**Kick-off memo: robotic soft serve ice cream kiosk**

A vending operator wants an unattended kiosk for shopping centres and cinemas. It freezes one liquid mix and hands over a filled cup with a choice of three sauces and three dry toppings. The operator lives on sales per square metre, so customers must see their cup being made.

We plan 300 a year, at a production cost of no more than 9,000 dollars each.

**Space**
- The body is 880 mm deep, to line up with neighbouring machines. Payment units, screen, sign, trim and screw heads may stand out up to 60 mm.
- At most 1,300 mm wide and 2,700 mm high, sign included.
- It must pass doorways 1,200 mm wide and 2,100 mm high. Add-ons may come off.
- 350 kg empty. Staff wheel it out for cleaning.

**Service**
- Cup in the customer's hands within 45 s, at a height of 700 to 1,100 mm.
- 150 portions of 120 ml of mix between refills, and 240 cups.
- The cup carrier is rated for 0.5 kg.
- One person refills it from the front. Everything that touches mix comes apart by hand.

**Given interfaces**
- Paper cup: rim 84 mm, base 62 mm, height 62 mm, nesting at 8 mm.
- 32-inch upright touchscreen.
- Card reader and banknote acceptor with fronts of 86 x 109 mm.
- 220 V single phase, 10 A, with a peak of 1,800 W.

**Environment and safety**
- Indoors, 10 to 40 °C.
- Mix stays at 5 °C or below, and can be heat-treated at 65 °C overnight.
- IEC 60335-2-75 applies. No hand may reach moving parts through the hatch, and opening the machine must stop every motor.

The designer's answer:

## What one cup asks for

A portion is 120 ml of mix. With 43 % of air it becomes about 172 ml, which I let stand 75 mm over the rim. The cup must go from a dispenser to the freezer, sauces, toppings and hatch, and sink while it fills. 150 portions need 18 litres of mix. A single stack of 240 cups would be 62 + 239 x 8 = 1,974 mm high, taller than the cabinet, so the cups need several stacks.

## Two axes instead of an arm

A six-axis arm could reach everything, but it costs a large share of the budget and needs room all round. I put every station in one upright plane, 165 mm behind the front, so two straight axes do the job behind a window.

From right to left the stations are the cup drop (x = 320), nozzle (-50), sauces (-172), toppings (-214) and hatch (-365). Travel is 704 mm. The carriage plate is 250 mm wide, so it sweeps 954 mm, which sets a body 1,080 mm wide.

Heights follow from the nozzle's outlet at 922 mm. The lift stands at 215 when the draw begins and at 165 when it ends. It sinks to 128 under sauces and toppings, which leaves 30 mm below the topping spout, and to 0 to pass under the pickup cell with 18.5 mm to spare.

## Driving the carrier

**X.** The carriage should weigh about 7.8 kg. With its 0.5 kg load, reaching 400 mm/s in 0.1 s takes 8.3 x 4 = 33 N. A NEMA 23 stepper on a belt of 100 mm a turn is rated at 60 N. Two blocks 150 mm apart run on a size 15 rail.

**Z.** About 2.5 kg moves with the 0.5 kg load, so 29 N against a rated 130 N from a NEMA 17 with a Tr8 x 4 screw. That screw can run back, so a 0.5 N m spring brake holds it: 2π x 500 / 4 = 785 N at the holder, friction left out. The cup stands 133 mm ahead of the small rail's seat, so the rail under a customer's push is still to be tested.

An energy chain feeds the carriage from mid travel. The leads to the door hang in loops across its hinge.

## Keeping hands out of the machine

A shutter alone would open onto the carrier. Instead, the hatch opens into a closed stainless cell. Its floor has a 144 mm mouth, which the 138 mm cup holder fills from below with 3 mm all round. While the shutter is open, a relay cuts the stepper drivers and the brake falls in.

The shutter weighs about 0.5 kg, so it needs 5 N plus friction. Its motor is held below 50 N by current limit, and a light curtain sends it back. A door switch and a stop button stop every drive. The small motor inside the banknote acceptor stops too, as it draws its power through the same relay. A key with a hold-to-run button allows washing with the door open.

## Freezing and washing

A mix bag in the base would need a long hose to clean. I set the tank over the cylinder, so with its feed tube pulled it drains through the cylinder and valve. The tank holds about 21.5 litres to the brim, 20 in use.

The cylinder has a 92 mm bore and is 280 mm long: 1.86 litres. A 0.75 kW motor with a 7.5:1 worm reducer turns the beater at 187 rpm with 33 N m, 50 N m at peak. At that peak, each of the two helical bars takes 50 / 0.076 = 658 N. Fixed at rings 68 mm apart, a 12 mm rod sees 658 x 34 / 170 = 132 MPa, against about 205 MPa at yield. A 10 mm rod on the same rings would reach 234 MPa. What stiff ice cream really asks of the drive must be tested, and the fatigue of the bars' joints to the rings worked out from it.

The draw piston has a 25 mm bore. Even 1.5 bar on its whole end is 74 N, and its actuator gives 400 N. The gear pump hangs in the tank and draws in the air. Star knobs, hand nuts, thumb screws and a push-on keeper free most of the washable parts.

One condensing unit cools tank and cylinder. Hot gas valves turn the same coils to heating at night, which saves separate heaters.

## Cups, sauces and toppings

Each 600 mm tube takes 68 cups: 62 + 67 x 8 = 598 mm. Three tubes hold 204, so the turret has four, for 272. The turret weighs about 83 N; at a friction of 0.2 and a radius of 22 mm it needs 0.4 N m. The cups, 12 N, slide on the plate below at a radius of 80 mm and add 0.2 N m. The worm motor gives 3.5 N m. Four geared scrolls strip the lowest cup from its stack.

Augers dose the toppings into one chute, and peristaltic pumps keep sauce inside its hoses. Boxes, bottles and tubes are reached through the front door.

## A cabinet for 300 a year

Press tools for large panels don't pay at this volume. The shell is 1.5 and 2 mm mild steel, laser-cut, rolled at the corners, welded and powder coated. An all-stainless shell would resist knocks better, but the cost aim keeps 304 mainly for the food space.

Only repeated or deep shapes get tools: topping boxes and lids, the scrolls (1,200 a year) and the drawn tank. Gears, pistons and blocks are turned, hobbed or milled.

The condensing unit sits low behind a bulkhead, with its own air duct. Electrics sit high at the back behind a splash wall. The light box bolts to the roof from inside and comes off for doorways.

The door's seal pushes back with about 570 N. One handle slides a bar by 31.4 mm, and on its way down three hooks with 10 degree ramps draw the door in. An estimated 320 N at the bar is 4.8 N m on the 15 mm pinion radius.

## Staying on a 10 A socket

At its rated 33 N m the beater draws about 1,050 W, and I allow 350 W for the 24 V supply. That leaves 400 W for the compressor, so the PLC slows it while the beater works hardest. The sum is 1,800 W, or 8.6 A at a power factor of 0.95. At its 50 N m peak the PLC turns the beater slower to stay within this.

## Building and servicing it

The frame and shell are welded and coated first. Electrics, condensing unit and bulkhead follow. The freezer is built on the bench, slid in from the front and brazed to its lines. Then come pickup cell, toppings, magazine, carrier and light box. The door drops onto its pins while open. The rear cover goes on last and gives access to the condenser.

## Check against the brief

- **Volume, 300 a year:** met in the choice of processes; few parts need tools.
- **Cost:** not costed; a priced parts list must be held against the 9,000 dollars before release. The two-axis carrier and the shared condensing unit serve it; the coated mild steel shell does too, but most of it must give way to aluminium.
- **Depth:** met with the castors turned forward, as pushing it back into line leaves them. The body is 880 mm; the card reader stands out about 45 of the 60 mm allowed.
- **Width and height:** met, about 1,140 of 1,300 mm and 2,367 of 2,700 mm over the sign.
- **Doorways:** met with the light box off: 1,965 mm high over the antenna and about 930 mm deep, for an opening of 2,100 by 1,200 mm.
- **Mass:** missed. I estimate 398 kg, 14 % over. The steel shell and door are the price of the cost aim. All their sheet but the floor pan, some 100 kg, must become aluminium of the same gauge, which saves 100 x (1 - 2.7 / 7.85) = 65.6 kg and leaves about 332 kg. It can't be welded to the steel frame, so joints, stiffness, cost and the open kiosk's stability have to be worked out, and the first one weighed.
- **Wheeling out:** to be tested. Filled and with the door open, one castor may carry 199 kg of its 250 kg rating, which the supplier must confirm.
- **45 s:** to be tested. Moves at full speed take 17.6 s, with 1 s for the draw. At the pump's 12.7 ml/s the draw takes 13.5 s, so about 30 s in all.
- **Handover height:** met; cup and swirl stand at 770 to 907 mm, within 700 to 1,100 mm.
- **Stock:** met, with 272 cups for the 240 asked and 160 portions for the 150, once the cylinder is full. The suction tube ends 8 mm above the tank's floor and leaves about 0.8 litres, so 19.2 / 0.12 = 160. Selling goes on after the low-level signal, which comes at about 4 litres, and the PLC counts off the portions left.
- **Sauces and toppings:** met, three of each.
- **View of the cup:** missed in part. The window's clear opening ends at z = 880 and x = -152. From eyes at 1,600 mm and 1.5 m away, the view at the cup reaches up to 880 - 720 x 165 / 1,500 = 801 mm. So a standing customer sees the cup travel, but little of the filling, and sauces and toppings lie mostly hidden to the left. The opening's top must rise to 1,010 mm, where the view reaches 1,010 - 590 x 165 / 1,500 = 945 mm and takes in the nozzle's outlet. It must also widen to x = -235, past the toppings and just short of the hatch's frame; the door stiffener in its way must be interrupted there, and the door's stiffness checked.
- **0.5 kg carrier:** met by the drives; rail under a push to be tested.
- **Front refilling:** met; the open door bares the tank's front lid at 1,334 mm, the topping boxes, the bottles and the cup tubes' mouths at 1,558 mm.
- **Hand stripping:** missed in part. The pump's bridge, cover and gears come off by hand, but two cap screws hold its body to the bridge, and nuts hold the probes. Thumb screws must replace the cap screws, and knurled nuts those of the probes. The drive gear's key must also sit loose, so that it tips out and the body slides off the shaft.
- **Cup, screen and payment interfaces:** met; the tubes are 87 mm inside for the 84 mm rim, the holder's seat 63.2 mm for the 62 mm base, the 32-inch screen shows 395 x 698 mm upright, and both payment fronts are 86 x 109 mm.
- **Supply:** 1,800 W is met by control at the beater's rated torque; its peak is to be tested. The 10 A also need a power factor of at least 1,800 / (220 x 10) = 0.82, to be confirmed from the data of inverter, condensing unit and 24 V supply.
- **10 to 40 °C:** missed for now, and to be tested. The electrical space may reach 53 °C in a 40 °C room, at which many inverters and power supplies must be derated. Every unit in there must be chosen to carry its load at 60 °C, if need be a size larger, though the inverter has only 12 mm of depth to spare. The food space runs about 8 K over the room, so screen, computer, payment units and motors must be rated for 48 °C.
- **5 °C and 65 °C mix:** to be tested, once the heat balance of tank and cylinder is worked out for a 40 °C room with the compressor held to 400 W.
- **Safety standard and hatch:** provided for, to be tested.
- **Motor stop:** missed in part. Opening the front door stops every drive and the small motor inside the banknote acceptor. The rear cover has only screws and no switch, so the condenser's fan can run on behind it. The cover needs a safety switch in series with the door's, whose place, fixing and lead have to be worked out.

Five changes asked for in this list aren't in the model below yet, and each of them holds up its release: the lighter shell, the larger window, the hand fasteners and loose key of pump and probes, electrical units for 60 °C and the rear cover's switch. The first two also reshape the cabinet.

Two more weak spots: the card reader's centre is at 1,548 mm, too high for many seated customers, and the R404A refrigerant has a high warming potential that some markets bar. Both stay open: the buyer has yet to say whether seated customers must be served, for whom the payment units must move lower, and in which markets. Where R404A is barred, the condensing unit and the expansion valves must be changed for ones that suit a permitted refrigerant, and if that is flammable, the sources of ignition must be checked.

design.py (build123d, millimetres) builds the pieces and their assembly, and ends with product, the parts list, where each made piece names the folder of its shop programs. Part 1 of 7:

FILE: design.py
"""Robotic soft serve kiosk: cabinet, freezer, cup magazine, toppings and a two-axis cup carrier."""
import math
from functools import cache

from build123d import *


THIN, SHEET, PLATE, HEAVY = 1.5, 2, 3, 4  # sheet gauges
CLEAR = {3: 3.4, 4: 4.5, 5: 5.5, 6: 6.6, 8: 9}  # ISO 273 medium clearance holes
CLINCH_HOLE, RIVET_NUT_D = {3: 4.2, 4: 5.4, 5: 6.4, 6: 8.7}, 7  # for self-clinching nuts, and for M5 rivet nuts
PITCH = {3: 0.5, 4: 0.7, 5: 0.8, 6: 1, 8: 1.25}  # ISO 261 coarse threads


def grid(us, vs):
    return [(u, v) for u in us for v in vs]


def around(centre, du, dv):
    """The corners of a du x dv hole pattern."""
    return grid((centre[0] - du / 2, centre[0] + du / 2), (centre[1] - dv / 2, centre[1] + dv / 2))


def polar(radius, angles, centre=(0, 0)):
    return [(centre[0] + radius * math.cos(math.radians(a)), centre[1] + radius * math.sin(math.radians(a))) for a in angles]


def row(first, step, count):
    return [first + step * i for i in range(count)]


CROSS, DIAGONAL = (0, 90, 180, 270), (45, 135, 225, 315)

# Cabinet: x from its middle, y back from the front face, z from the floor
HALF, BELLY, TOP, CORNER = 540, 100, 1950, 130
SHELL_FRONT, SHELL_BACK = 72, 878
INSIDE = HALF - THIN
FLANGE_W = 22  # front flange that the door seals on
TUBE, TUBE_WALL = 40, 2  # frame tubes
FLOOR_Z = BELLY + THIN
DECK_Z = FLOOR_Z + TUBE + SHEET  # top of the base deck
SHELF_Z = 830  # top of the freezer shelf
RAIL_Z = SHELF_Z - SHEET - TUBE / 2
BULKHEAD_Y, BULKHEAD_HALF = 362, 500
FRAME_YS, POST_X = (BULKHEAD_Y + SHEET + TUBE / 2, 850), 350
BEARER_XS, CROSS_TUBE_YS = (-170, 70), (100, 430, 830)
CASTOR_X, CASTOR_YS, CASTOR_HOLES = 374, (120, 830), (60, 60)
WHEEL_D, WHEEL_W, CASTOR_TRAIL, CHANNEL_W = 75, 32, 30, 90
REAR_OPENING = (-420, 420, 160, 1340)
COVER_SCREWS = grid((-432, 432), row(200, 275, 5)) + grid((-150, 150), (148, 1352))
# The food space sheds its 260 W (beater at half duty, screen, steppers) through 5.8 m2 of steel wall, and runs 8 K over the room.
INLET_MESH, OUTLET_MESH = (-225, 225, 180, 510), (-392, 392, 594, 786)  # no vent opens into the food space
INLET_STUDS, OUTLET_STUDS = grid((-215, 215), (190, 500)), grid((-382, 0, 382), (603, 777))
MESH_SCREWS, MESH_SLOT = INLET_STUDS + OUTLET_STUDS, 7  # the screens are slotted at their ends
DUCT_AT, DUCT_SIZE, COIL_FACE, COIL_SCREWS = (0, 345), (464, 360), 845, grid((-173, 173), (200, 440))  # the condenser's air duct
CORD_AT, EARTH_AT, DOOR_EARTH, COVER_EARTH = (470, 1420), (420, 1500), (-470, 1320), (380, 1290)
BULKHEAD_SCREWS = grid((-POST_X, POST_X), (190, 720))
TRAY_Z, TRAY_SCREWS = 270, grid((-300, 0, 300), (240,))  # drip tray
CHAIN_Y, CHAIN_LOW, CHAIN_HIGH, CHAIN_HOLE = 335, 395, 480, (35, 395)  # energy chain to the carriage, fixed at mid travel
CHAIN_W, CHAIN_H, CHAIN_L, CHAIN_FIXED, CHAIN_MOVING = 22, 18, 520, (76, 96), (98, 118)
CHAIN_TURN = (CHAIN_L - math.pi * (CHAIN_HIGH - CHAIN_LOW) / 2 + CHAIN_FIXED[1] + CHAIN_MOVING[1]) / 2  # the middle of its bend, which keeps 21 from the wall at the right stop
CHAIN_SCREWS, CHAIN_END_SCREWS = grid((CHAIN_FIXED[0] - 8,), (CHAIN_Y - 5, CHAIN_Y + 5)), grid((CHAIN_MOVING[0] + 5, CHAIN_MOVING[1] - 5), (462,))
TROUGH_XS, TROUGH_SCREWS = (54, 484), grid(row(84, 185, 3), (362,))
INFILL_XS, INFILL_TOP, INFILL_FOOT, INFILL_SCREWS = (106, 238), 945, 435, grid((155, 215), (420,))  # the bulkhead carries on upward between freezer and magazine
WALL_RUN = 500  # the looms run this far to each side
DOOR_RUN, LOOP_TIES, LOOP_SAG = -490, (1690, 1180), 20  # the door's loom, its ties on wall and door, and how far it hangs straight under the lower
SHUTTER_TIES = (1200, 640)  # of the shutter motor's lead
SHELF_WAYS = [(-WALL_RUN, 450), (-20, 800), (-50, 474)]  # cable and pipe ways, puttied shut after wiring
UNIT_AT, UNIT_HOLES = (0, 635), (390, 300)  # condensing unit
VALVES, HOT_GAS_VALVES = grid((165,), (-20, 25)), grid((165,), (-70, -140))  # of the cylinder and of the tank
SWITCH_AT, SWITCH_Z, SWITCH_H, MAGNET_AHEAD = (499, 92), 1700, 12, 44  # door switch
SWITCH_SCREWS = grid(SWITCH_AT[:1], (SWITCH_AT[1] - 9, SWITCH_AT[1] + 9))

# Door
DOOR_BACK = 68
DOOR_FLANGE_W, SEAL_INSET, SEAL_WIDTH = 20, 4, 14  # the seal keeps its land with the door 2 off its place
LIFT_GAP, LIFT_LUG_H = 4, 60  # shut, the door can rise this far; hinges and hook need 15 and more to come free
SKIN_Y = 2 * SHEET  # back of the door skin
HINGE_D, HINGE_L, HINGE_PIN, HINGE_ZS = 12, 60, 7, row(352, 454, 4)
HINGE_AT = (-HALF - HINGE_D / 2, (DOOR_BACK + SHELL_FRONT) / 2)
DOOR_SWING, STAY_PIVOT, STAY_PIN = 120, (-290, 44), (-110, 101)  # the stay spares the hinges, and with it the open kiosk stands on a slope of 11 degrees
STAY_W, STAY_T, STAY_PIN_D, LUG_T = 28, 5, 13, 12
COLLAR_D, COLLAR_H, STAY_EYE = 20, 5, 30  # wide open, the stay's eye drops over this collar
STAY_Z = DECK_Z + LUG_T + COLLAR_H
STRIP_L, STRIP_R = 328, 362  # the black strip between the fascias
NOTCH_X, NOTCH_TOP, NOTCH_KNEE, NOTCH_END = 438, 1690, 960, 748
TALL_WINDOW = (318, 448, 512, 1498)
SCREEN_X, SCREEN_Z, BEZEL_W, BEZEL_H, BEZEL_T = 48.5, 1402, 425, 726, 8
ACTIVE_W, ACTIVE_H = 395, 698  # 32-inch panel
WINDOW_TOP, WINDOW_BOTTOM, WINDOW_RIM, RIM_T = 892, 494, 12, 6
TAPE, GLASS = 1, 5
STIFFENER_XS, STIFFENER_W = (SCREEN_X - 233.5, SCREEN_X + 233.5), 20
STIFFENER_Y = SKIN_Y + TUBE
SCREEN_SCREW_ZS, PANEL_SCREW_ZS = (SCREEN_Z - 280, SCREEN_Z + 280), (SCREEN_Z - 70, SCREEN_Z + 70)
HMI_AT, HMI_CUTOUT, PANEL_Y = (-45, SCREEN_Z), (192, 138), 90  # 7-inch service screen
COMPUTER_AT = (160, SCREEN_Z)
CONTROLS, CONTROL_HOLE = grid((-110, -45, 20), (SCREEN_Z - 125,)), 22.3  # stop button, service key and hold-to-run button
PAY_W, PAY_H, READER_AT, ACCEPTOR_AT = 86, 109, (-424, 1548), (-282, 1550)
READER_SCREWS, ACCEPTOR_STUDS = around(READER_AT, 60, 80), around(ACCEPTOR_AT, 110, 80)
HATCH_AT, HATCH_W, HATCH_H, COLLAR_T = (-365, 892.5), 138, 231, 4
HATCH_FRAME, HATCH_Y = (-520, -258, 495, 1080), 17
SHUTTER, SHUTTER_T, SHUTTER_PLAY, SHUTTER_TRAVEL = (-500, -280, 762, 1022), 6, 0.3, 245
SHUTTER_Y = HATCH_Y + SHUTTER_PLAY
GUIDE_Z, GUIDE_L, GUIDE_W, GUIDE_T, GUIDE_HOLES = 770, 510, 22, 10, (-220, -45, 45, 220)
GUIDE_XS = (SHUTTER[0] - 8.5, SHUTTER[1] + 8.5)
MODULE, PINION_TEETH, PINION_W, PINION_HUB = 1.5, 18, 8, 8.7
SHUTTER_PINION = (-474, 769.5)
RACK_X, RACK_BACK, RACK_HOLES = SHUTTER_PINION[0] + MODULE * PINION_TEETH / 2, 13, (-100, 0, 100)
SHUTTER_MOTOR_Y = 43  # the shutter's drive
SHUTTER_STOPS = grid((-390,), (SHUTTER[2] - SHUTTER_TRAVEL - 5, SHUTTER[3] + 5))
HATCH_SENSORS, SHUTTER_TAG, TAG_D = [(-330, 505), (-478, 1033)], (-478, 1008), 12  # shutter open, and the safety switch that reads its tag when shut
CURTAIN_XS, CURTAIN_ZS, CURTAIN_W, CURTAIN_T = (HATCH_AT[0] - 81, HATCH_AT[0] + 81), (770, 1070), 12, 10  # light curtain ahead of the shutter
CURTAIN_SCREWS = grid(CURTAIN_XS, (1035, 1060))
CELL_HALF, CELL_YS, CELL_ZS, CELL_R = 76, (HATCH_Y + GUIDE_T, 239), (777, 1010), 72  # inside of the pickup cell
CELL_MOUTH = 144  # the cup holder rises into the mouth and shuts it
CELL_BRACKET_W, CELL_BRACKET_HS, CELL_BRACKET_END = 120, (100, 25), 480  # the cell hangs on the shelf
CELL_SCREWS = grid((HATCH_AT[0] - 40, HATCH_AT[0] + 40), (420, 462))

# Three-point lock in the door's right edge: a swing handle's pinion slides a bar, whose hooks draw the door to pins in the cabinet's post
# Wave washers hold the bar to the stile, and up while the door is open. Their 50 N of drag and the seal's 570 N on the 10 degree ramps take 320 N
# at the bar: 4.8 N m, or 45 N at the handle.
LOCK_AT, LOCK_TURN, LOCK_TEETH, LOCK_ZS = (30, 1200), 120, 20, (380, 1660)
LOCK_R = MODULE * LOCK_TEETH / 2
LOCK_TRAVEL = LOCK_R * math.radians(LOCK_TURN)
DISH, DISH_LIP, LOCK_SCREWS = (-19, 19, -160, 38), 1.5, grid((0,), (-145, 28))  # about the handle's spindle
HANDLE_L, HANDLE_W, HANDLE_T, HANDLE_HEEL, HANDLE_SWING, HANDLE_PIN = 150, 16, 10, 8, 40, 4
STILE_X, STILE_COAT, HOOK_PLAY, WAVE_GAP = HALF - SHEET - DOOR_FLANGE_W - PLATE, 0.1, 0.3, 0.7
HOOK_X, HOOK_BACK, HOOK_GAPS = STILE_X - STILE_COAT - HEAVY, 70, (-9, 3)  # the bar's face, its rear edge, and its first and last tooth gap
HOOK_ZS, HOOK_ROOT, HOOK_FINGER, HOOK_LAND, HOOK_RAMP, HOOK_DRAW = row(430, 590, 3), (9, 33), 14, 3, 20, 3.5
HOOK_GUIDES, HOOK_GUIDE_D = grid((57,), HOOK_ZS), 10
LOCK_POST_W, LOCK_PIN_D, LOCK_PIN_L, LOCK_PIN_Y = 20, 12, 36, SHELL_FRONT + SHEET + TUBE / 2

# Light box and sign
BOX_HALF, BOX_Z, BOX_TOP, BOX_R, BOX_FRONT, BOX_BACK = 490, 1975, 2200, 45, 20, 170
PANEL = (63, 463, 2003, 2163)
PLINTH_HALF, PLINTH_YS, PLINTH_SCREWS = 385, (74, 168), grid((-330, 330), (100, 142))
ROOF_WAY = (0, 120)  # for the lamp's cable
SEAM_X, SEAM_GAP = 150, 0.1  # where the wrap is welded shut
RIB_XS, RIB_SCREW_ZS = (-400, 400), (2010, 2165)
SIGN_T, SIGN_GAP, SIGN_SCREWS = 20, 12, [(-440, 2040), (-250, 2160), (-20, 2120)]
SIGN_LOBES = [  # the cloud's outline: each cusp with the crown of the lobe that follows it
    ((-536, 2143), (-597, 2090)), ((-585, 2044), (-551, 1985)), ((-477, 1999), (-427, 1981)), ((-370, 2010), (-336, 2001)),
    ((-301, 2008), (-268, 2011)), ((-238, 2020), (-182, 2028)), ((-129, 2045), (-76, 2047)), ((-23, 2059), (32, 2066)),
    ((55, 2108), (56, 2138)), ((53, 2168), (25, 2212)), ((-20, 2226), (-44, 2225)), ((-68, 2222), (-71, 2249)),
    ((-86, 2272), (-119, 2311)), ((-176, 2296), (-222, 2296)), ((-268, 2274), (-278, 2280)), ((-281, 2292), (-287, 2311)),
    ((-301, 2329), (-354, 2367)), ((-411, 2329), (-450, 2324)), ((-480, 2296), (-521, 2264)), ((-532, 2206), (-540, 2173))]
NEON_W, NEON_T = 10, 8
NEON_ARCS = [((-436, 2289), (-410, 2262), (-406, 2212)), ((-436, 2289), (-450, 2268), (-467, 2252)), ((-467, 2252), (-496, 2231), (-487, 2200)),
             ((-487, 2200), (-506, 2173), (-487, 2149)), ((-396, 2212), (-376, 2180), (-396, 2151)), ((-474, 2061), (-445, 2031), (-419, 2064))]
NEON_STROKES = [((-429, 2212), (-396, 2212)), ((-487, 2200), (-462, 2201)), ((-487, 2149), (-467, 2150)), ((-416, 2151), (-396, 2151)),
                ((-487, 2149), (-486, 2135)), ((-396, 2151), (-401, 2129)), ((-481, 2097), (-474, 2061)), ((-571, 2080), (-504, 2107)), ((-552, 2033), (-477, 2070))]
NEON_THUMB, NEON_FINGERS = ((-486, 2116), 48), ((-410, 2096), 78, 42, 72)  # centre and size; centre, length, width and slant
NEON_DASHES, DASH_L, NEON_DOT, DOT_D = [((-373, 2314), 47), ((-355, 2294), 40)], 34, (-376, 2280), 13  # centre and slant of each dash

# Cup carrier, drawn with the cup at x = 0
CUP_Y, CUP_RIM, CUP_BASE, CUP_H = 165, 84, 62, 62  # paper cup with a rim bead of 3, nesting at 8
SWIRL_H = 75  # over the cup's rim; so high, a serving passes under the pickup cell's floor
FILL_GAP, SPOUT_GAP = 25, 30  # from the rim to the nozzle as the draw begins, and from the swirl's tip to the topping spout
X_RANGE, Z_RANGE = (-374, 330), (-7, 220)
X_RAIL_Z, X_RAIL_L, X_RAIL_MID, X_RAIL_Y = 610, 915, -2, 334
X_RAIL_HOLES = row(-450, 60, 16)  # size 15 profile rail
X_BLOCK_XS, X_BLOCK_L, X_BLOCK_HOLES = (-55, 95), 61.4, 26
BAR_H, BAR_T, BASE_T, MOTOR_PLATE_T = 30, 20, 8, 5
BASE_Y = X_RAIL_Y + BAR_T
X_BASE = (-BULKHEAD_HALF, BULKHEAD_HALF, 502, 660)
X_STOP_D, X_STOP_L, X_STOP_STUD = 32, 45, 6  # buffers that meet the blocks' bodies ahead of the rail
X_STOPS = grid((X_BLOCK_XS[0] + X_RANGE[0] - (X_BLOCK_L + X_STOP_D) / 2, X_BLOCK_XS[1] + X_RANGE[1] + (X_BLOCK_L + X_STOP_D) / 2), (X_RAIL_Z,))
CARRIAGE_L, CARRIAGE_R, CARRIAGE_NECK, CARRIAGE_LOW, CARRIAGE_STEP, CARRIAGE_TOP = -89, 161, -12, 378, 683, 800
X_SENSORS = grid((CARRIAGE_L + X_RANGE[0] + 5, CARRIAGE_R + X_RANGE[1] - 5), (645,))  # they switch between the last stations and the stops
BELT_Y, BELT_Z, BELT_W, BELT_T, PULLEY_D, PULLEY_XS = 331, 548, 15, 1.7, 30.7, (-440, 445)  # HTD 5M, 20 teeth
X_BASE_SCREWS = grid((-POST_X, POST_X), (BELT_Z, 640))
BULKHEAD_WAYS = [CHAIN_HOLE] + grid((-455, 455), (690,))
MOTOR_PLATE_SCREWS = around((PULLEY_XS[0], BELT_Z), 84, 70)
BELT_COVER_XS = (-380, 0, 380)
CLAMP_X, CLAMP_W, CLAMP_YS = 49, 28, (317.5, 344.5)
CLAMP_GROOVE = 1.5  # a little shallower than the belt's back, so that the jaw squeezes it
JAW_T, BELT_PITCH, TOOTH_W, TOOTH_H = 6, 5, 3.2, 2.3  # the jaw's grooves take the HTD 5M teeth
CLAMP_Z = BELT_Z + PULLEY_D / 2 + BELT_T - CLAMP_GROOVE
CLAMP_SCREWS = grid((CLAMP_X - 7, CLAMP_X + 7), (X_RAIL_Z - 4,))
CARRIAGE_Y, CARRIAGE_T = 298, 8
COVER_Y, COVER_SCREW_ZS, COVER_WINDOW = 260, (420, 660), (65, 89, 490, 515)
HOOD = (-55, 163, 736, 816)
HOOD_SCREWS = grid((90, 140), (790,))
Z_RAIL_L, Z_RAIL_MID, Z_RAIL_HOLES = 300, 542, row(-137.5, 25, 12)  # size 12 miniature rail
Z_BLOCK_Z, Z_BLOCK_Y, Z_BLOCK_L, Z_BLOCK_HOLES, NUT_BLOCK_H = 430, CARRIAGE_Y - 13, 45.4, 20, 40
SCREW_AT, SCREW_L, JOURNAL_D, Z_MOTOR_Z = (20, 270), 350, 5, 740
Z_MOTOR_L, BRAKE_D, BRAKE_L, BRAKE_BORE = 48, 46, 25, 6
Z_BRACKET_SCREWS = grid((52, 68), (775,))
FOOT_Z, FOOT_SCREWS = Z_BLOCK_Z - Z_BLOCK_L / 2 + Z_RANGE[0], grid((14, 28), (386,))
Z_STOP = (25, Z_BLOCK_Z + NUT_BLOCK_H / 2 + Z_RANGE[1] + 5)
Z_SENSORS = grid((55,), (Z_BLOCK_Z - NUT_BLOCK_H / 2 + Z_RANGE[0] + 3, Z_BLOCK_Z + NUT_BLOCK_H / 2 + Z_RANGE[1] - 2))  # they switch just before the stops
CARRIAGE_WAY = (75, CHAIN_HIGH)
LIFT_LOOP_AT, LIFT_LOOP_R, LIFT_LOOP_TIE, CUP_LEAD_Z = (84, 275, 430), 30, 655, 455  # the rolling loop of the cup sensor's lead
POST_L, POST_R, POST_Y, POST_FLANK, POST_TOP, POST_LIP = -48, 58, 92, 18, 599, 615
POST_SCREWS = grid((247,), (Z_BLOCK_Z - 11, Z_BLOCK_Z + 11))
HOLDER_D, HOLDER_Z, HOLDER_H, HOLDER_SCREWS = 138, POST_TOP + PLATE, 56, polar(28, (0, 90, 270))

# Freezer: x from its middle, y back from the front plate, z from the shelf
FREEZER_AT = (-50, 245, SHELF_Z)
HOUSING_HALF, HOUSING_L, HOUSING_H, APRON = 153, 525, 500, 11
AXIS_Z, MOUTH_Y, VALVE_Y = 180, -12, CUP_Y - FREEZER_AT[1]
BORE_D, BARREL_D, BARREL_L, FLANGE_SIDE, FLANGE_R, STUD_SQUARE = 92, 100, 280, 148, 18, 114
FLANGE_SCREWS = polar(67, CROSS)
WALL_Y, BRACKET_Y, REDUCER_HOLES = 280, 326.5, polar(42.5, DIAGONAL, (0, AXIS_Z))  # size 50 worm reducer
TIE_X, TIE_TOP, TIE_WAY = 64, 225, (305, 45)  # two ties make a box of cylinder wall and reducer bracket
WELL_R, WELL_D, WELL_DEPTH = 38, 6, 9  # the cylinder's probe sits in a dry well under the shaft, 3 from the mix
SIDE_SCREWS = grid((16, HOUSING_L - 16), (43, 250, 470))
BASE_SCREWS = grid((-168, 168), (180, 500))
UV_WINDOW, UV_SCREWS = (-80, 83, 12, 62), grid((-87, 1, 89), (0,))
COIL_D, COIL_PITCH, COIL_TURNS, COIL_START = 8, 13, 16.5, 22
COIL_R = (BARREL_D + 0.1 + COIL_D) / 2
TANK_Y, TANK_W, TANK_L, TANK_H, TANK_R, TANK_RIM = 270, 250, 450, 200, 50, 25
TANK_COIL_AT, TANK_COIL_R, TANK_COIL = (-90, 170), 30, [(320, 180), (290, -180), (290, 180), (320, 0)]  # each run with the turn after it
WALL_COIL_TOP, WALL_COIL_STEP, WALL_COIL_R, WALL_COIL_END, WALL_COIL_TURN = -55, 50, TANK_R + COIL_D / 2 + 0.1, 25, 45
PROBE_X, FRONT_RIB_XS = 100, (-36, 36)  # the level probe hangs to the right of the pump, the temperature probe to its left
RIM_Z = HOUSING_H + SHEET + THIN  # top of the tank's rim
BRIDGE_YS, BRIDGE_SCREWS, LID_GAP = (-50, 140), grid((-141, 141), (TANK_Y,)), 0.5
AGITATOR_AT, AGITATOR_D, AGITATOR_ZS, PADDLE_W, PADDLE_ZS = (0, 95), 14, (-170, -4), 110, (-190, -145)
PUMP_TEETH, PUMP_W, PUMP_H, PUMP_COVER_T, PUMP_STUD_X, PORT_Y, FEED_D = 20, 10, 26, 16, 52, 16, 16
FEED_WALL, PUMP_R, JET_AT, RELIEF_Z = 2, 44, (3, 19), 8
GEAR_X = MODULE * PUMP_TEETH / 2
PUMP_Z, PUMP_SCREWS = RIM_Z - PUMP_H, polar(33, (-45, 45))
PUMP_MOTOR_SCREWS = polar(17.5, DIAGONAL, (-GEAR_X, 0))
PUMP_DOWELS, DOWEL_D, DOWEL_L, MOTOR_PILOT = [(-46, 10), (46, -10)], 5, 12, 25  # they centre the gear chamber on the motor's shaft
DOWEL_HOLE, DOWEL_SLOT = DOWEL_D + 0.02, 7  # in the bridge the first dowel has a hole, the second a slot that points at it
DOWEL_LINE = math.degrees(math.atan2(PUMP_DOWELS[1][1] - PUMP_DOWELS[0][1], PUMP_DOWELS[1][0] - PUMP_DOWELS[0][0]))
RING_D, RING_BORE, RING_W, RING_ZS, TWIST = 64, 50, 14, row(19, 82, 4), 90
HELIX_D, SCRAPER_W, BEATER_PIN = 12, 16, 5
PIN_WAY, SCRAPER_PIN_L, PUSHER_PIN_L = BEATER_PIN + 0.2, 16, 14
DOOR_T, VALVE_D, VALVE_LOW, VALVE_HIGH, PORT_Z, DRAW = 22, 25, -70, 72, -35, 30
NOZZLE_THREAD, NOZZLE_PITCH, NOZZLE_TAPPED = 27, 2, 15
PISTON_Z, PISTON_L, PISTON_SEALS, PISTON_PIN = AXIS_Z - 57, 167, (6, 47), 157
EYE_Z, CHEEK_SCREWS = 474, grid((24,), (-14, 14))
SAUCE_AT, SAUCE_Z, SAUCE_SCREWS = (-122, VALVE_Y), 125, grid((-134, -110), (145,))
SAUCE_TUBE_D, SAUCE_TUBE_WALL, SAUCE_TUBE_L = 6, 1, 40

# Cup magazine: x and y from the drop's axis, z from the floor
DROP_AT = (320, CUP_Y, 0)
TURRET_R, CUP_TUBE_D, CUP_TUBE_L, CUP_TUBE_Z = 80, 90, 600, 958
MAGAZINE_Z, MAGAZINE_SEAM, MAGAZINE_TOP, MAGAZINE_FRONT = SHELF_Z + TUBE, 915, 953, -78
MAGAZINE_L, MAGAZINE_R, MAGAZINE_BACK = -79, 160, 385
RISER_YS, RISER_XS, PILLARS = (225, 360), (-50, 130), [(-58, 200), (138, 200), (-66, -20), (138, -55)]
RING_TEETH, SCROLL_D, CHUTE_Z = 68, 50, 812  # 17 teeth lie between two scrolls, so all four stand alike to the cup
SCROLL_R = MODULE * (RING_TEETH + PINION_TEETH) / 2
GEAR_Z = MAGAZINE_Z + PLATE + 0.3
DISC_ZS, DISC_SCREWS = (966, 1520), polar(29, DIAGONAL)
NEXT_SENSOR, STACK_SENSOR = (-10, 150), (62, 0)  # one looks up at the next stack, the other at the third rim of the stack in the drop
CAM_T, CAM_SLIT, CAM_SLIT_L, FORK_FOOT, FORK_SLOT, FORK_THROAT = 1.5, 2, 7, 7.5, (6.5, 11.5), 7  # slit cams that run through fork sensors
INDEX_CAM, SEPARATOR_CAM, FORK_LIFT = (52, 6.5), (40, 11), 20  # diameter and hub of each cam; the separator's fork stands on spacers
STEADY_Z, STEADY_SCREWS = CUP_TUBE_Z + CUP_TUBE_L + 10, grid((-18, 18), (0,))

# Toppings and sauces
TOPPING_X, TOPPING_XS, AUGER_Z, STAND_Z = -330, (-80, 0, 80), 1180, 1160
DOSER_YS, DOSER_HALF, DOSER_H, DOSER_SCREWS = (192, 322), 120, 50, grid((-40, 40), (257,))
HOPPER_Y, HOPPER_SEAT, HOPPER_H, HOPPER_WALL, LID_WALL = 258, 14, 290, 2.5, 2
AUGER_D, AUGER_CORE, AUGER_PITCH, AUGER_FLIGHT, AUGER_TURNS = 24, 12, 14, 3, 7
AUGER_MOTOR_Y, AUGER_BRACKET_SCREWS = 344, grid((-40, 40), (368,))
STAND_XS, CHUTE_DEPTH, CHUTE_SCREWS = (-100, 90), 50, grid((-40, 40), (1201,))
SPOUT_X, SPOUT_W, SPOUT_ZS = 116, 28, (915, 989)  # the upright spout takes the toppings' sideways speed
CHUTE_LEFT = [(-104, 1185), (-104, 1160), (SPOUT_X - SPOUT_W / 2 - THIN, SPOUT_ZS[1]), (SPOUT_X - SPOUT_W / 2 - THIN, SPOUT_ZS[0])]
CHUTE_RIGHT = grid((SPOUT_X + SPOUT_W / 2 + THIN,), (SPOUT_ZS[0], 1185))
GATE_W, GATE_Z, GATE_PLAY, GATE_TRAVEL, GATE_STOP_Y = 28, 16.7, 0.2, 80, 45  # pushed in, the gate shuts a box for lifting out
PUMP_XS, PUMP_WALL_Y, SAUCE_PUMP_Z = (-440, -360, -280), 560, 890
PUMP_BRACKET_SCREWS = grid((-400, -320), (535,))
BOTTLE_D, BOTTLE_H, BOTTLE_Y, BOTTLE_Z = 90, 268, 440, 1472  # above and just behind the topping boxes, in reach from the door
BOTTLES, RACK_SCREWS = grid(row(-482, 96, 3), (BOTTLE_Y,)), [(-434, BOTTLE_Y - 72), (-338, BOTTLE_Y + 72)]
BOTTLE_SHELF = (BOTTLE_Y - 92, BOTTLE_Y + 92, BOTTLE_Z - SHEET, BOTTLE_Z + 150)
BOTTLE_STUDS = grid((BOTTLE_Y - 72, BOTTLE_Y + 72), (BOTTLE_Z + 25, BOTTLE_Z + 128))

# Electrical compartment
E_PLATE, E_Y = (-360, 360, 1400, 1860), 850
E_STUDS = grid((-378, 378), (1440, 1820))
DIN_Z, DIN_SCREWS = 1780, grid((-330, 100), (1780,))
DUCT_Z, DUCT_SCREWS = 1660, grid((-300, 300), (1660,))
SUPPLY_AT, INVERTER_AT, ROUTER_AT, DRIVER_ATS = (235, 1780), (-305, 1510), (290, 1510), [(-200, 1510), (-105, 1510)]
ANTENNA_AT, ANTENNA_STUD = (300, 790), 15  # on the roof, above the router and behind the light box
BOARD_AT, BOARD_W, BOARD_H, BOARD_T, BOARD_LIFT = (90, 1510), 228, 100, 1.6, 10
BOARD_HOLES = grid((5 - BOARD_W / 2, 0, BOARD_W / 2 - 5), (-45, 45))
OUTPUT_XS, OUTPUT_Y = row(-98, 14, 7) + row(14, 14, 7), 833  # the board's fourteen load terminals
LIGHT, E_FRONT, E_FLOOR, E_OPENING = 1, 712, 1388, (-400, 400, 1422, 1896)  # the splash wall shuts all live parts off from the food space
E_COVER_W, E_COVER_H, E_COVER_Z = 424.5, 524, (E_OPENING[2] + E_OPENING[3]) / 2
E_COVER_HOLES = around((0, 0), E_COVER_W - 30, E_COVER_H - 28)
E_COVERS = grid((-E_COVER_W / 2 - 0.2, E_COVER_W / 2 + 0.2), (E_COVER_Z,))
E_COVER_SCREWS = [(x + u, z + v) for x, z in E_COVERS for u, v in E_COVER_HOLES]
LOW_RUN, HIGH_RUN, MAIN_SWITCH_AT = 1428, 1850, (470, 1700)
WALL_WAYS, FLOOR_WAYS = grid((-WALL_RUN, WALL_RUN), (LOW_RUN, HIGH_RUN)), [(-280, 806), (-20, 806), (132, 822), (430, 835)]


# Features. A sketch's two sizes are (y, z) across x, (x, z) across y and (x, y) across z.

WAYS = {"x": (1, 0, 0), "y": (0, 1, 0), "z": (0, 0, 1)}


def across(axis, at):
    return {"x": Plane.YZ.offset(at), "y": Plane.XZ.offset(-at), "z": Plane.XY.offset(at)}[axis]


def pad(axis, start, end, sketch, mode=Mode.ADD):
    extrude(across(axis, start) * sketch, amount=end - start, dir=WAYS[axis], mode=mode)


def cut(axis, start, end, sketch):
    pad(axis, start, end, sketch, Mode.SUBTRACT)


def holes(axis, start, end, points, d):
    cut(axis, start, end, discs(points, d))


def spin(profile, mode=Mode.ADD):
    """Revolves (radius, z) or (radius, z, corner radius) about z."""
    revolve(Plane.XZ * outline(profile), Axis.Z, mode=mode)


def discs(points, d, bore=0):
    with BuildSketch() as sketch, Locations(*points):
        Circle(d / 2)
        if bore:
            Circle(bore / 2, mode=Mode.SUBTRACT)
    return sketch.sketch


def disc(d, bore=0, at=(0, 0)):
    return discs([at], d, bore)


def rects(points, w, h, r=0):
    with BuildSketch() as sketch, Locations(*points):
        RectangleRounded(w, h, r) if r else Rectangle(w, h)
    return sketch.sketch


def rect(w, h, r=0, at=(0, 0)):
    return rects([at], w, h, r)


def span(u0, u1, v0, v1, r=0, grow=0):
    return rect(u1 - u0 + 2 * grow, v1 - v0 + 2 * grow, r, ((u0 + u1) / 2, (v0 + v1) / 2))


def slots(points, length, width, angle=0):
    with BuildSketch() as sketch, Locations(*points):
        SlotOverall(length, width, rotation=angle)
    return sketch.sketch


def hexagon(flats):
    with BuildSketch() as sketch:
        RegularPolygon(flats / 2, 6, major_radius=False)
    return sketch.sketch


def outline(corners):
    """A face through (u, v) or (u, v, corner radius)."""
    points, turns = [Vector(*c[:2]) for c in corners], []
    for i, corner in enumerate(corners):
        here, radius = points[i], corner[2] if len(corner) > 2 else 0
        back, on = (points[i - 1] - here).normalized(), (points[(i + 1) % len(points)] - here).normalized()
        half = math.radians(back.get_angle(on)) / 2
        reach = radius / math.tan(half) if radius else 0
        crown = here + (back + on).normalized() * (radius / math.sin(half) - radius) if radius else None
        turns.append((here + back * reach, crown, here + on * reach))
    with BuildSketch() as sketch:
        with BuildLine():
            for (start, crown, end), following in zip(turns, turns[1:] + turns[:1]):
                if crown is not None:
                    ThreePointArc(start, crown, end)
                if (following[0] - end).length > 1e-6:
                    Line(end, following[0])
        make_face()
    return sketch.sketch


def beside(line, t):
    """The line that lies t to the left of a line of straights."""
    points = [Vector(*p[:2]) for p in line]
    lefts = [Vector(0, 0, 1).cross((b - a).normalized()) for a, b in zip(points, points[1:])]
    return [tuple(p + (m + n) * (t / (1 + m.dot(n))))[:2] for p, m, n in zip(points, lefts[:1] + lefts, lefts + lefts[-1:])]


def strip(line, t, radius=None):
    """The section of a folded sheet whose metal lies left of the line; the inside radius is one thickness unless it is given, for all corners or with one."""
    other = beside(line, t)
    near, far = [line[0]], [other[0]]
    for a, b, c, p in zip(line, line[1:], line[2:], other[1:]):
        left_turn = (b[0] - a[0]) * (c[1] - b[1]) > (b[1] - a[1]) * (c[0] - b[0])
        inside = b[2] if len(b) > 2 else radius or t
        near.append((*b[:2], inside + t * left_turn))
        far.append((*p, inside + t * (not left_turn)))
    return outline(near + [line[-1], other[-1]] + far[::-1])


def flank(teeth, radius):
    """Half the angle that a 20 degree involute tooth spans at that radius."""
    pitch_r, angle, backlash = MODULE * teeth / 2, math.radians(20), 0.15
    roll = math.acos(min(pitch_r * math.cos(angle) / radius, 1))
    return math.degrees((math.pi * MODULE / 2 - backlash) / (2 * pitch_r) + math.tan(angle) - angle - math.tan(roll) + roll)


def gear(teeth):
    """An involute spur gear with a tooth on +x."""
    pitch_r = MODULE * teeth / 2
    root, tip = pitch_r - 1.25 * MODULE, pitch_r + MODULE
    foot = max(root, pitch_r * math.cos(math.radians(20)))
    radii = [foot, foot + 0.42 * (tip - foot), tip]
    with BuildSketch() as sketch:
        with BuildLine():
            for middle in row(0, 360 / teeth, teeth):
                rising, falling = ([polar(r, [middle + side * flank(teeth, r)])[0] for r in radii] for side in (-1, 1))
                before, after, following = polar(root, [middle - flank(teeth, foot), middle + flank(teeth, foot), middle + 360 / teeth - flank(teeth, foot)])
                if foot > root:
                    Line(before, rising[0])
                    Line(falling[0], after)
                ThreePointArc(*rising)
                Line(rising[-1], falling[-1])
                ThreePointArc(*falling)
                Line(after, following)
        make_face()
    return sketch.sketch


def rack_gaps(first, last):
    """The tooth gaps of a rack with its pitch line on u = 0, its teeth toward -u and gap 0 on v = 0."""
    step, lean, half = math.pi * MODULE, math.tan(math.radians(20)), math.pi * MODULE / 4 + 0.075
    tip, root = -MODULE - 0.1, 1.25 * MODULE
    gap = outline([(tip, -half + tip * lean), (root, -half + root * lean), (root, half - root * lean), (tip, half - tip * lean)])
    return Sketch([Pos(0, k * step) * gap.face() for k in range(first, last + 1)])


def helical_groove(inner, outer, width, lead, start, turns):
    """Cuts a right-hand square groove about z; its first turn is centred on z = start at +x."""
    path = Edge.make_helix(lead, lead, inner, center=(0, 0, start))
    turn = Solid.sweep((Plane.XZ * span(inner, outer, start - width / 2, start + width / 2)).face(), path, is_frenet=True)
    for k in range(turns):
        add(Pos(0, 0, k * lead) * turn, mode=Mode.SUBTRACT)


def body_outline(inset=0):
    return span(-HALF, HALF, BELLY, TOP, CORNER - inset, -inset)


def box_outline(inset=0):
    return span(-BOX_HALF, BOX_HALF, BOX_Z, BOX_TOP, BOX_R - inset, -inset)


def window_outline(inset=0):
    half, top, bottom = BEZEL_W / 2 - inset, WINDOW_TOP - inset, WINDOW_BOTTOM + inset
    r = max(18 - inset, 4)
    return outline([(SCREEN_X - half, bottom, half), (SCREEN_X + half, bottom, half), (SCREEN_X + half, top, r), (SCREEN_X - half, top, r)])


def hatch_outline(grow=0):
    return slots([HATCH_AT], HATCH_H + 2 * grow, HATCH_W + 2 * grow, 90)


def sensor_holes(points, upright=False):
    """The two M3 screws of each photoelectric sensor."""
    return [(u, v + off) if upright else (u + off, v) for u, v in points for off in (-9, 9)]


def worm_holes(shaft, angle):
    """The four M4 threads of a 58 x 40 worm gear motor whose can lies opposite the angle."""
    return [tuple(Vector(*p).rotate(Axis.Z, angle) + Vector(*shaft))[:2] for p in grid((13, -35), (-15, 15))]


def moved(points, by):
    return [(u + by[0], v + by[1]) for u, v in points]


# Cabinet

def shell_cap(z, way):
    """The section of roof and floor pan: a flat between two rolled corners."""
    lip = z + way * (CORNER + 20)
    return strip([(-way * HALF, lip), (-way * HALF, z), (way * HALF, z), (way * HALF, lip)], THIN, CORNER - THIN)


def castor_holes(x):
    return [p for y in CASTOR_YS for p in around((x, y), *CASTOR_HOLES)]


def make_floor_pan():
    with BuildPart() as pan:
        pad("y", SHELL_FRONT, SHELL_BACK, shell_cap(BELLY, 1))
        holes("z", BELLY, FLOOR_Z, castor_holes(-CASTOR_X) + castor_holes(CASTOR_X), CLEAR[8])
    return pan.part


def make_roof():
    with BuildPart() as roof:
        pad("y", SHELL_FRONT, SHELL_BACK, shell_cap(TOP, -1))
        holes("z", TOP - THIN, TOP, PLINTH_SCREWS, CLEAR[6])
        holes("z", TOP - THIN, TOP, [ROOF_WAY], 20)
        holes("z", TOP - THIN, TOP, [ANTENNA_AT], 12.5)
    return roof.part


WALL = (SHELL_FRONT, SHELL_BACK, BELLY + CORNER + 20, TOP - CORNER - 20)


def make_left_wall():
    with BuildPart() as wall:
        pad("x", 0, THIN, span(*WALL))
        holes("x", 0, THIN, BOTTLE_STUDS, 5)
    return wall.part


def make_right_wall():
    with BuildPart() as wall:
        pad("x", 0, THIN, span(*WALL))
    return wall.part


def make_front_flange():
    with BuildPart() as flange:
        pad("y", 0, SHEET, body_outline(THIN))
        cut("y", 0, SHEET, body_outline(THIN + FLANGE_W))
        for z in HOOK_ZS:  # room for the hooks
            cut("y", 0, SHEET, span(HOOK_X, INSIDE - LOCK_POST_W, z - 30, z + 70, 1))
    return flange.part


def make_back_wall():
    with BuildPart() as wall:
        pad("y", 0, SHEET, body_outline(THIN))
        cut("y", 0, SHEET, span(*REAR_OPENING, 20))
        holes("y", 0, SHEET, COVER_SCREWS, CLINCH_HOLE[5])
        holes("y", 0, SHEET, E_STUDS + [EARTH_AT], 5)
        holes("y", 0, SHEET, [CORD_AT], 20.4)  # M20 mains connector
    return wall.part


def make_rear_cover():
    with BuildPart() as cover:
        pad("y", 0, SHEET, span(*REAR_OPENING, 12, 24))
        cut("y", 0, SHEET, slots(grid((-135, 0, 135), row(205, 20, 15)), 125, 11))  # condenser inlet
        cut("y", 0, SHEET, slots(grid((-300, -150, 0, 150, 300), row(620, 20, 8)), 135, 14))  # warm air outlet
        holes("y", 0, SHEET, COVER_SCREWS, CLEAR[5])
        holes("y", 0, SHEET, MESH_SCREWS, 4)
        holes("y", 0, SHEET, [COVER_EARTH], 5)
    return cover.part


def make_air_duct():
    """Leads the inlet's air to the condenser and shuts its own exhaust out; y is the cabinet's -z."""
    with BuildPart() as duct:
        add(pan(DUCT_SIZE[0] / 2, DUCT_SIZE[1] / 2, SHELL_BACK - 1 - COIL_FACE, LIGHT))
        cut("z", 0, LIGHT, span(-165, 165, DUCT_AT[1] - 464, DUCT_AT[1] - 178, 3))
        holes("z", 0, LIGHT, [(x, DUCT_AT[1] - z) for x, z in COIL_SCREWS], CLEAR[4])
    return duct.part


@cache
def make_castor_channel():
    half = CHANNEL_W / 2
    with BuildPart() as channel:
        pad("y", SHELL_FRONT + 6, SHELL_BACK - 6, strip([(-half, TUBE), (-half, 0), (half, 0), (half, TUBE)], HEAVY))
        holes("z", 0, HEAVY, castor_holes(0), CLEAR[8])
    return channel.part


def box_tube(length, places=(), face="+y", width=TUBE):
    """Rectangular tube along z from 0, with holes for rivet nuts at those heights in the wall that looks to -y or +y."""
    with BuildPart() as tube:
        pad("z", 0, length, rect(width, TUBE, 2 * TUBE_WALL) - rect(width - 2 * TUBE_WALL, TUBE - 2 * TUBE_WALL, TUBE_WALL))
        if places:
            holes("y", *((-TUBE, 0) if face == "-y" else (0, TUBE)), grid((0,), places), RIVET_NUT_D)
    return tube.part


CROSS_TUBE_L, POST_H = 2 * CASTOR_X - CHANNEL_W, RAIL_Z - TUBE / 2 - DECK_Z
BEARER_L, RISER_L, STIFFENER_L = FRAME_YS[1] - FRAME_YS[0] - TUBE, MAGAZINE_R - MAGAZINE_L, TOP - BELLY - 2 * SHEET


@cache
def make_cross_tube():
    return box_tube(CROSS_TUBE_L)


@cache
def make_front_post():
    return box_tube(POST_H, sorted({z - DECK_Z for x, z in BULKHEAD_SCREWS + X_BASE_SCREWS}), "-y")


@cache
def make_rear_post():
    return box_tube(POST_H)


@cache
def make_shelf_rail():
    return box_tube(2 * INSIDE)


@cache
def make_shelf_bearer():
    return box_tube(BEARER_L)


@cache
def make_magazine_riser():
    return box_tube(RISER_L, [x - MAGAZINE_L for x in RISER_XS])


def make_lock_post():
    """Stands in the corner of right wall and front flange, so that hooks and seal work on one tube."""
    with BuildPart() as post:
        add(box_tube(LOCK_ZS[1] - LOCK_ZS[0], width=LOCK_POST_W))
        holes("x", -LOCK_POST_W, LOCK_POST_W, grid((0,), [z - LOCK_ZS[0] for z in HOOK_ZS]), LOCK_PIN_D + 0.1)
    return post.part


@cache
def make_lock_pin():
    with BuildPart() as pin:
        pad("z", 0, LOCK_PIN_L, disc(LOCK_PIN_D))
    return pin.part


def make_post_tie():
    """Runs from the lock post to the shelf and keeps the post from twisting."""
    with BuildPart() as tie:
        pad("z", -PLATE, 0, span(INSIDE - LOCK_POST_W, INSIDE, LOCK_PIN_Y + TUBE / 2, BULKHEAD_Y))
    return tie.part


def make_base_deck():
    with BuildPart() as deck:
        pad("z", -SHEET, 0, span(-CASTOR_X - 60, CASTOR_X + 60, SHELL_FRONT + 12, SHELL_BACK - 6, 5))
        holes("z", -SHEET, 0, around(UNIT_AT, *UNIT_HOLES), CLINCH_HOLE[5])
    return deck.part


def make_shelf():
    with BuildPart() as shelf:
        pad("z", -SHEET, 0, span(-INSIDE, INSIDE, BULKHEAD_Y, SHELL_BACK - SHEET))
        holes("z", -SHEET, 0, SHELF_WAYS, 50)
        holes("z", -SHEET, 0, moved(BASE_SCREWS, FREEZER_AT) + CELL_SCREWS, CLINCH_HOLE[5])
        holes("z", -SHEET, 0, PUMP_BRACKET_SCREWS + INFILL_SCREWS, CLINCH_HOLE[4])
    return shelf.part


@cache
def make_stand_cheek():
    top = STAND_Z - PLATE
    with BuildPart() as cheek:
        pad("x", -PLATE / 2, PLATE / 2, outline([(370, SHELF_Z), (480, SHELF_Z), (480, top), (210, top), (210, top - 30, 10), (370, top - 190, 40)]))
        holes("x", -PLATE, PLATE, [(425, 900), (425, 1080)], 50)
    return cheek.part


def make_stand_top():
    with BuildPart() as top:
        pad("z", -PLATE, 0, span(-DOSER_HALF, DOSER_HALF, 200, 490, 5))
        holes("z", -PLATE, 0, DOSER_SCREWS, CLINCH_HOLE[5])
        holes("z", -PLATE, 0, AUGER_BRACKET_SCREWS, CLINCH_HOLE[4])
    return top.part

def make_switch_bracket():
    with BuildPart() as bracket:
        pad("y", SWITCH_AT[1] - 17, SWITCH_AT[1] + 17, strip([(INSIDE, -30), (INSIDE, 0), (SWITCH_AT[0] - 15, 0)], SHEET))
        holes("z", -SHEET, 0, SWITCH_SCREWS, CLINCH_HOLE[4])
    return bracket.part


def make_bulkhead():
    with BuildPart() as wall:
        pad("y", 0, SHEET, span(-BULKHEAD_HALF, BULKHEAD_HALF, DECK_Z + 1, SHELF_Z - SHEET - 0.5, 3))
        cut("y", 0, SHEET, rect(80, 72, 5, (PULLEY_XS[0], BELT_Z)))
        holes("y", 0, SHEET, BULKHEAD_SCREWS + X_BASE_SCREWS, CLEAR[5])
        holes("y", 0, SHEET, TRAY_SCREWS + TROUGH_SCREWS, CLINCH_HOLE[4])
        holes("y", 0, SHEET, BULKHEAD_WAYS, 24)
    return wall.part


@cache
def make_bulkhead_wing():
    """Shuts the gap between bulkhead and side wall, so that the condenser's air stays behind."""
    channel, deck, lap = CASTOR_X + CHANNEL_W / 2 + 1, CASTOR_X + 61, BULKHEAD_HALF - 10
    under, over, top = DECK_Z - SHEET - 0.5, DECK_Z + 16, RAIL_Z - TUBE / 2
    with BuildPart() as wing:
        pad("y", -SHEET / 2, SHEET / 2, body_outline(THIN) & outline([(channel, BELLY), (HALF, BELLY), (HALF, top), (lap, top), (lap, over, 5), (deck, over), (deck, under), (channel, under)]))
    return wing.part


def make_infill_panel():
    with BuildPart() as panel:
        pad("x", *INFILL_XS, strip([(BULKHEAD_Y, INFILL_TOP), (BULKHEAD_Y, SHELF_Z), (INFILL_FOOT, SHELF_Z)], THIN))
        cut("z", SHELF_Z, SHELF_Z + THIN, span(INFILL_XS[0] - 10, INFILL_XS[0] + 30, BULKHEAD_Y + 10, INFILL_FOOT + 10, 3))  # room for the freezer's base
        holes("z", SHELF_Z, SHELF_Z + THIN, INFILL_SCREWS, CLEAR[4])
    return panel.part


def make_tray_shelf():
    with BuildPart() as shelf:
        pad("x", -350, 350, strip([(BULKHEAD_Y, TRAY_Z - 50), (BULKHEAD_Y, TRAY_Z), (110, TRAY_Z)], SHEET))
        holes("y", BULKHEAD_Y - SHEET, BULKHEAD_Y, TRAY_SCREWS, CLEAR[4])
    return shelf.part


def pan(half_w, half_l, height, t):
    """A pan on z = 0 with four upright flanges and relieved corners."""
    relief = 2 * t + 0.5
    with BuildPart() as part:
        pad("y", relief - half_l, half_l - relief, strip([(-half_w, height), (-half_w, 0), (half_w, 0), (half_w, height)], t))
        pad("x", relief - half_w, half_w - relief, strip([(-half_l, height), (-half_l, 0), (half_l, 0), (half_l, height)], t))
    return part.part


TRAY_HALF, TRAY_WIDE, TRAY_H = 448.5, 120, 35


def make_drip_tray():
    with BuildPart() as tray:
        pad("x", -TRAY_HALF, TRAY_HALF, strip([(-TRAY_WIDE, TRAY_H), (-TRAY_WIDE, 0), (TRAY_WIDE, 0), (TRAY_WIDE, TRAY_H)], THIN))
    return tray.part


@cache
def make_tray_end():
    with BuildPart() as end:
        pad("x", -THIN / 2, THIN / 2, outline([(-TRAY_WIDE, TRAY_H), (-TRAY_WIDE, 0, 2 * THIN), (TRAY_WIDE, 0, 2 * THIN), (TRAY_WIDE, TRAY_H)]))
    return end.part


TROUGH_Z = CHAIN_LOW - CHAIN_H / 2


def make_chain_trough():
    z = TROUGH_Z
    with BuildPart() as trough:
        pad("x", *TROUGH_XS, strip([(BULKHEAD_Y, z - 38), (BULKHEAD_Y, z), (CHAIN_Y - 20, z), (CHAIN_Y - 20, z + 16)], THIN))
        holes("y", BULKHEAD_Y - THIN, BULKHEAD_Y, TROUGH_SCREWS, CLEAR[4])
        holes("z", z - THIN, z, CHAIN_SCREWS, CLINCH_HOLE[3])
    return trough.part


# Door

def door_openings(grow):
    """What passes through fascia and skin alike."""
    return [rect(ACTIVE_W + 2, ACTIVE_H + 2, 1, (SCREEN_X, SCREEN_Z)), window_outline(WINDOW_RIM - 2), hatch_outline(grow),
            rect(PAY_W - 8, PAY_H - 8, 2, ACCEPTOR_AT), disc(24, at=READER_AT), discs(READER_SCREWS, CLEAR[4])]


def make_door_skin():
    with BuildPart() as skin:
        pad("y", SHEET, SKIN_Y, body_outline(SHEET))
        for opening in door_openings(1):
            cut("y", SHEET, SKIN_Y, opening)
        cut("y", SHEET, SKIN_Y, span(*TALL_WINDOW, 3))
        holes("y", SHEET, SKIN_Y, ACCEPTOR_STUDS, 4)
        holes("y", SHEET, SKIN_Y, [DOOR_EARTH], 5)
    return skin.part


@cache
def make_door_rim():
    """One half of the door's edge, about the door's centre."""
    high = (TOP - BELLY) / 2
    with BuildPart() as rim:
        pad("y", 0, DOOR_BACK, strip([(0, -high), (HALF, -high), (HALF, high), (0, high)], SHEET, CORNER - SHEET))
    return rim.part


def make_lock_rim():
    """The right half, with the cut-out for the swing handle."""
    with BuildPart() as rim:
        add(make_door_rim())
        cut("x", HALF - SHEET, HALF, Pos(LOCK_AT[0], LOCK_AT[1] - (TOP + BELLY) / 2) * span(*DISH, 6, 0.4))
    return rim.part


def make_door_flange():
    """The door's return flange, which bears on the seal."""
    with BuildPart() as flange:
        pad("y", -SHEET, 0, body_outline(SHEET))
        cut("y", -SHEET, 0, body_outline(SHEET + DOOR_FLANGE_W))
    return flange.part


@cache
def make_anti_lift_lug():
    """Reaches under the cabinet's front flange, so that the door comes off its pins only when it stands open."""
    top, tip = TOP - THIN - FLANGE_W - LIFT_GAP, SHELL_FRONT + 16
    with BuildPart() as lug:
        pad("x", -HEAVY / 2, HEAVY / 2, outline([(SKIN_Y, top - LIFT_LUG_H), (STIFFENER_Y, top - LIFT_LUG_H), (tip, top - 24, 4), (tip, top, 8), (SKIN_Y, top)]))
    return lug.part


@cache
def make_door_stiffener():
    return box_tube(STIFFENER_L, [z - BELLY - SHEET for z in SCREEN_SCREW_ZS + PANEL_SCREW_ZS], width=STIFFENER_W)


def make_lock_stile():
    """With skin, rim and flange it makes a box of the door's right edge; it carries the handle and guides the bar."""
    with BuildPart() as stile:
        pad("x", 0, PLATE, span(SKIN_Y, DOOR_BACK, *LOCK_ZS))
        holes("x", 0, PLATE, [LOCK_AT], 2 * (LOCK_R + MODULE + 1))
        holes("x", 0, PLATE, moved(LOCK_SCREWS, LOCK_AT), CLEAR[5])
        holes("x", 0, PLATE, HOOK_GUIDES, 6)
    return stile.part


HOOK_PITCH_Y = LOCK_AT[0] + LOCK_R


def lock_bar_blank():
    """Drawn locked: each hook's land lies behind its pin, past the ramp. The ends of its slots are its stops."""
    land, tip, (under, over) = LOCK_PIN_Y + LOCK_PIN_D / 2 + 0.1, -HOOK_LAND - HOOK_RAMP, HOOK_ROOT
    hook = outline([(HOOK_BACK, under), (land, under, 3), (land, -HOOK_LAND), (land + HOOK_DRAW, tip, 2), (land + HOOK_FINGER, tip, 5), (land + HOOK_FINGER, over, 12), (HOOK_BACK, over)])
    with BuildPart() as bar:
        pad("x", 0, HEAVY, span(HOOK_PITCH_Y - MODULE, HOOK_BACK, LOCK_ZS[0], HOOK_ZS[-1] + over))
        for z in HOOK_ZS:
            pad("x", 0, HEAVY, Pos(0, z) * hook)
        cut("x", 0, HEAVY, slots(moved(HOOK_GUIDES, (0, -LOCK_TRAVEL / 2)), LOCK_TRAVEL + HOOK_GUIDE_D, HOOK_GUIDE_D + HOOK_PLAY, 90))
    return bar.part


def make_lock_bar():
    with BuildPart() as bar:
        add(lock_bar_blank())
        cut("x", 0, HEAVY, Pos(HOOK_PITCH_Y, LOCK_AT[1]) * rack_gaps(*HOOK_GAPS))
    return bar.part


STAY_WAY = Vector(*STAY_PIN) - Vector(*STAY_PIVOT)
STAY_OPEN = (Vector(*STAY_PIN) - Vector(*HINGE_AT) - (Vector(*STAY_PIVOT) - Vector(*HINGE_AT)).rotate(Axis.Z, -DOOR_SWING)).length


def make_stay_lug():
    """One is welded to the door's skin and stiffener, the other on the base deck."""
    with BuildPart() as lug:
        pad("z", -LUG_T, 0, span(-15, STIFFENER_XS[0] - STIFFENER_W / 2 - STAY_PIVOT[0], SKIN_Y - STAY_PIVOT[1], 16))
        holes("z", -LUG_T, 0, [(0, 0)], 8)
    return lug.part


def make_door_stay():
    """Swings on the door and rides on the collar of a pin on the deck. Its eye drops over that collar and holds the door open until it is lifted."""
    near, far = STAY_WAY.length - STAY_PIN_D, STAY_OPEN + STAY_PIN_D / 2
    eye = [(far - STAY_EYE / 2, 0)]
    with BuildPart() as stay:
        pad("z", 0, STAY_T, slots([((far - STAY_W / 2) / 2, 0)], far + STAY_W / 2, STAY_W) + slots(eye, STAY_EYE + 20, COLLAR_D + 20))
        holes("z", 0, STAY_T, [(0, 0)], STAY_PIN_D + 0.3)
        cut("z", 0, STAY_T, slots([((near + far) / 2, 0)], far - near, STAY_PIN_D + 0.6) + slots(eye, STAY_EYE, COLLAR_D + 1))
    return stay.part


def make_main_fascia():
    gap = SHEET + 0.5
    with BuildPart() as fascia:
        pad("y", 0, SHEET, span(gap - HALF, STRIP_L, BELLY + gap, TOP - gap, CORNER - gap))
        for opening in door_openings(0):
            cut("y", 0, SHEET, opening)
    return fascia.part
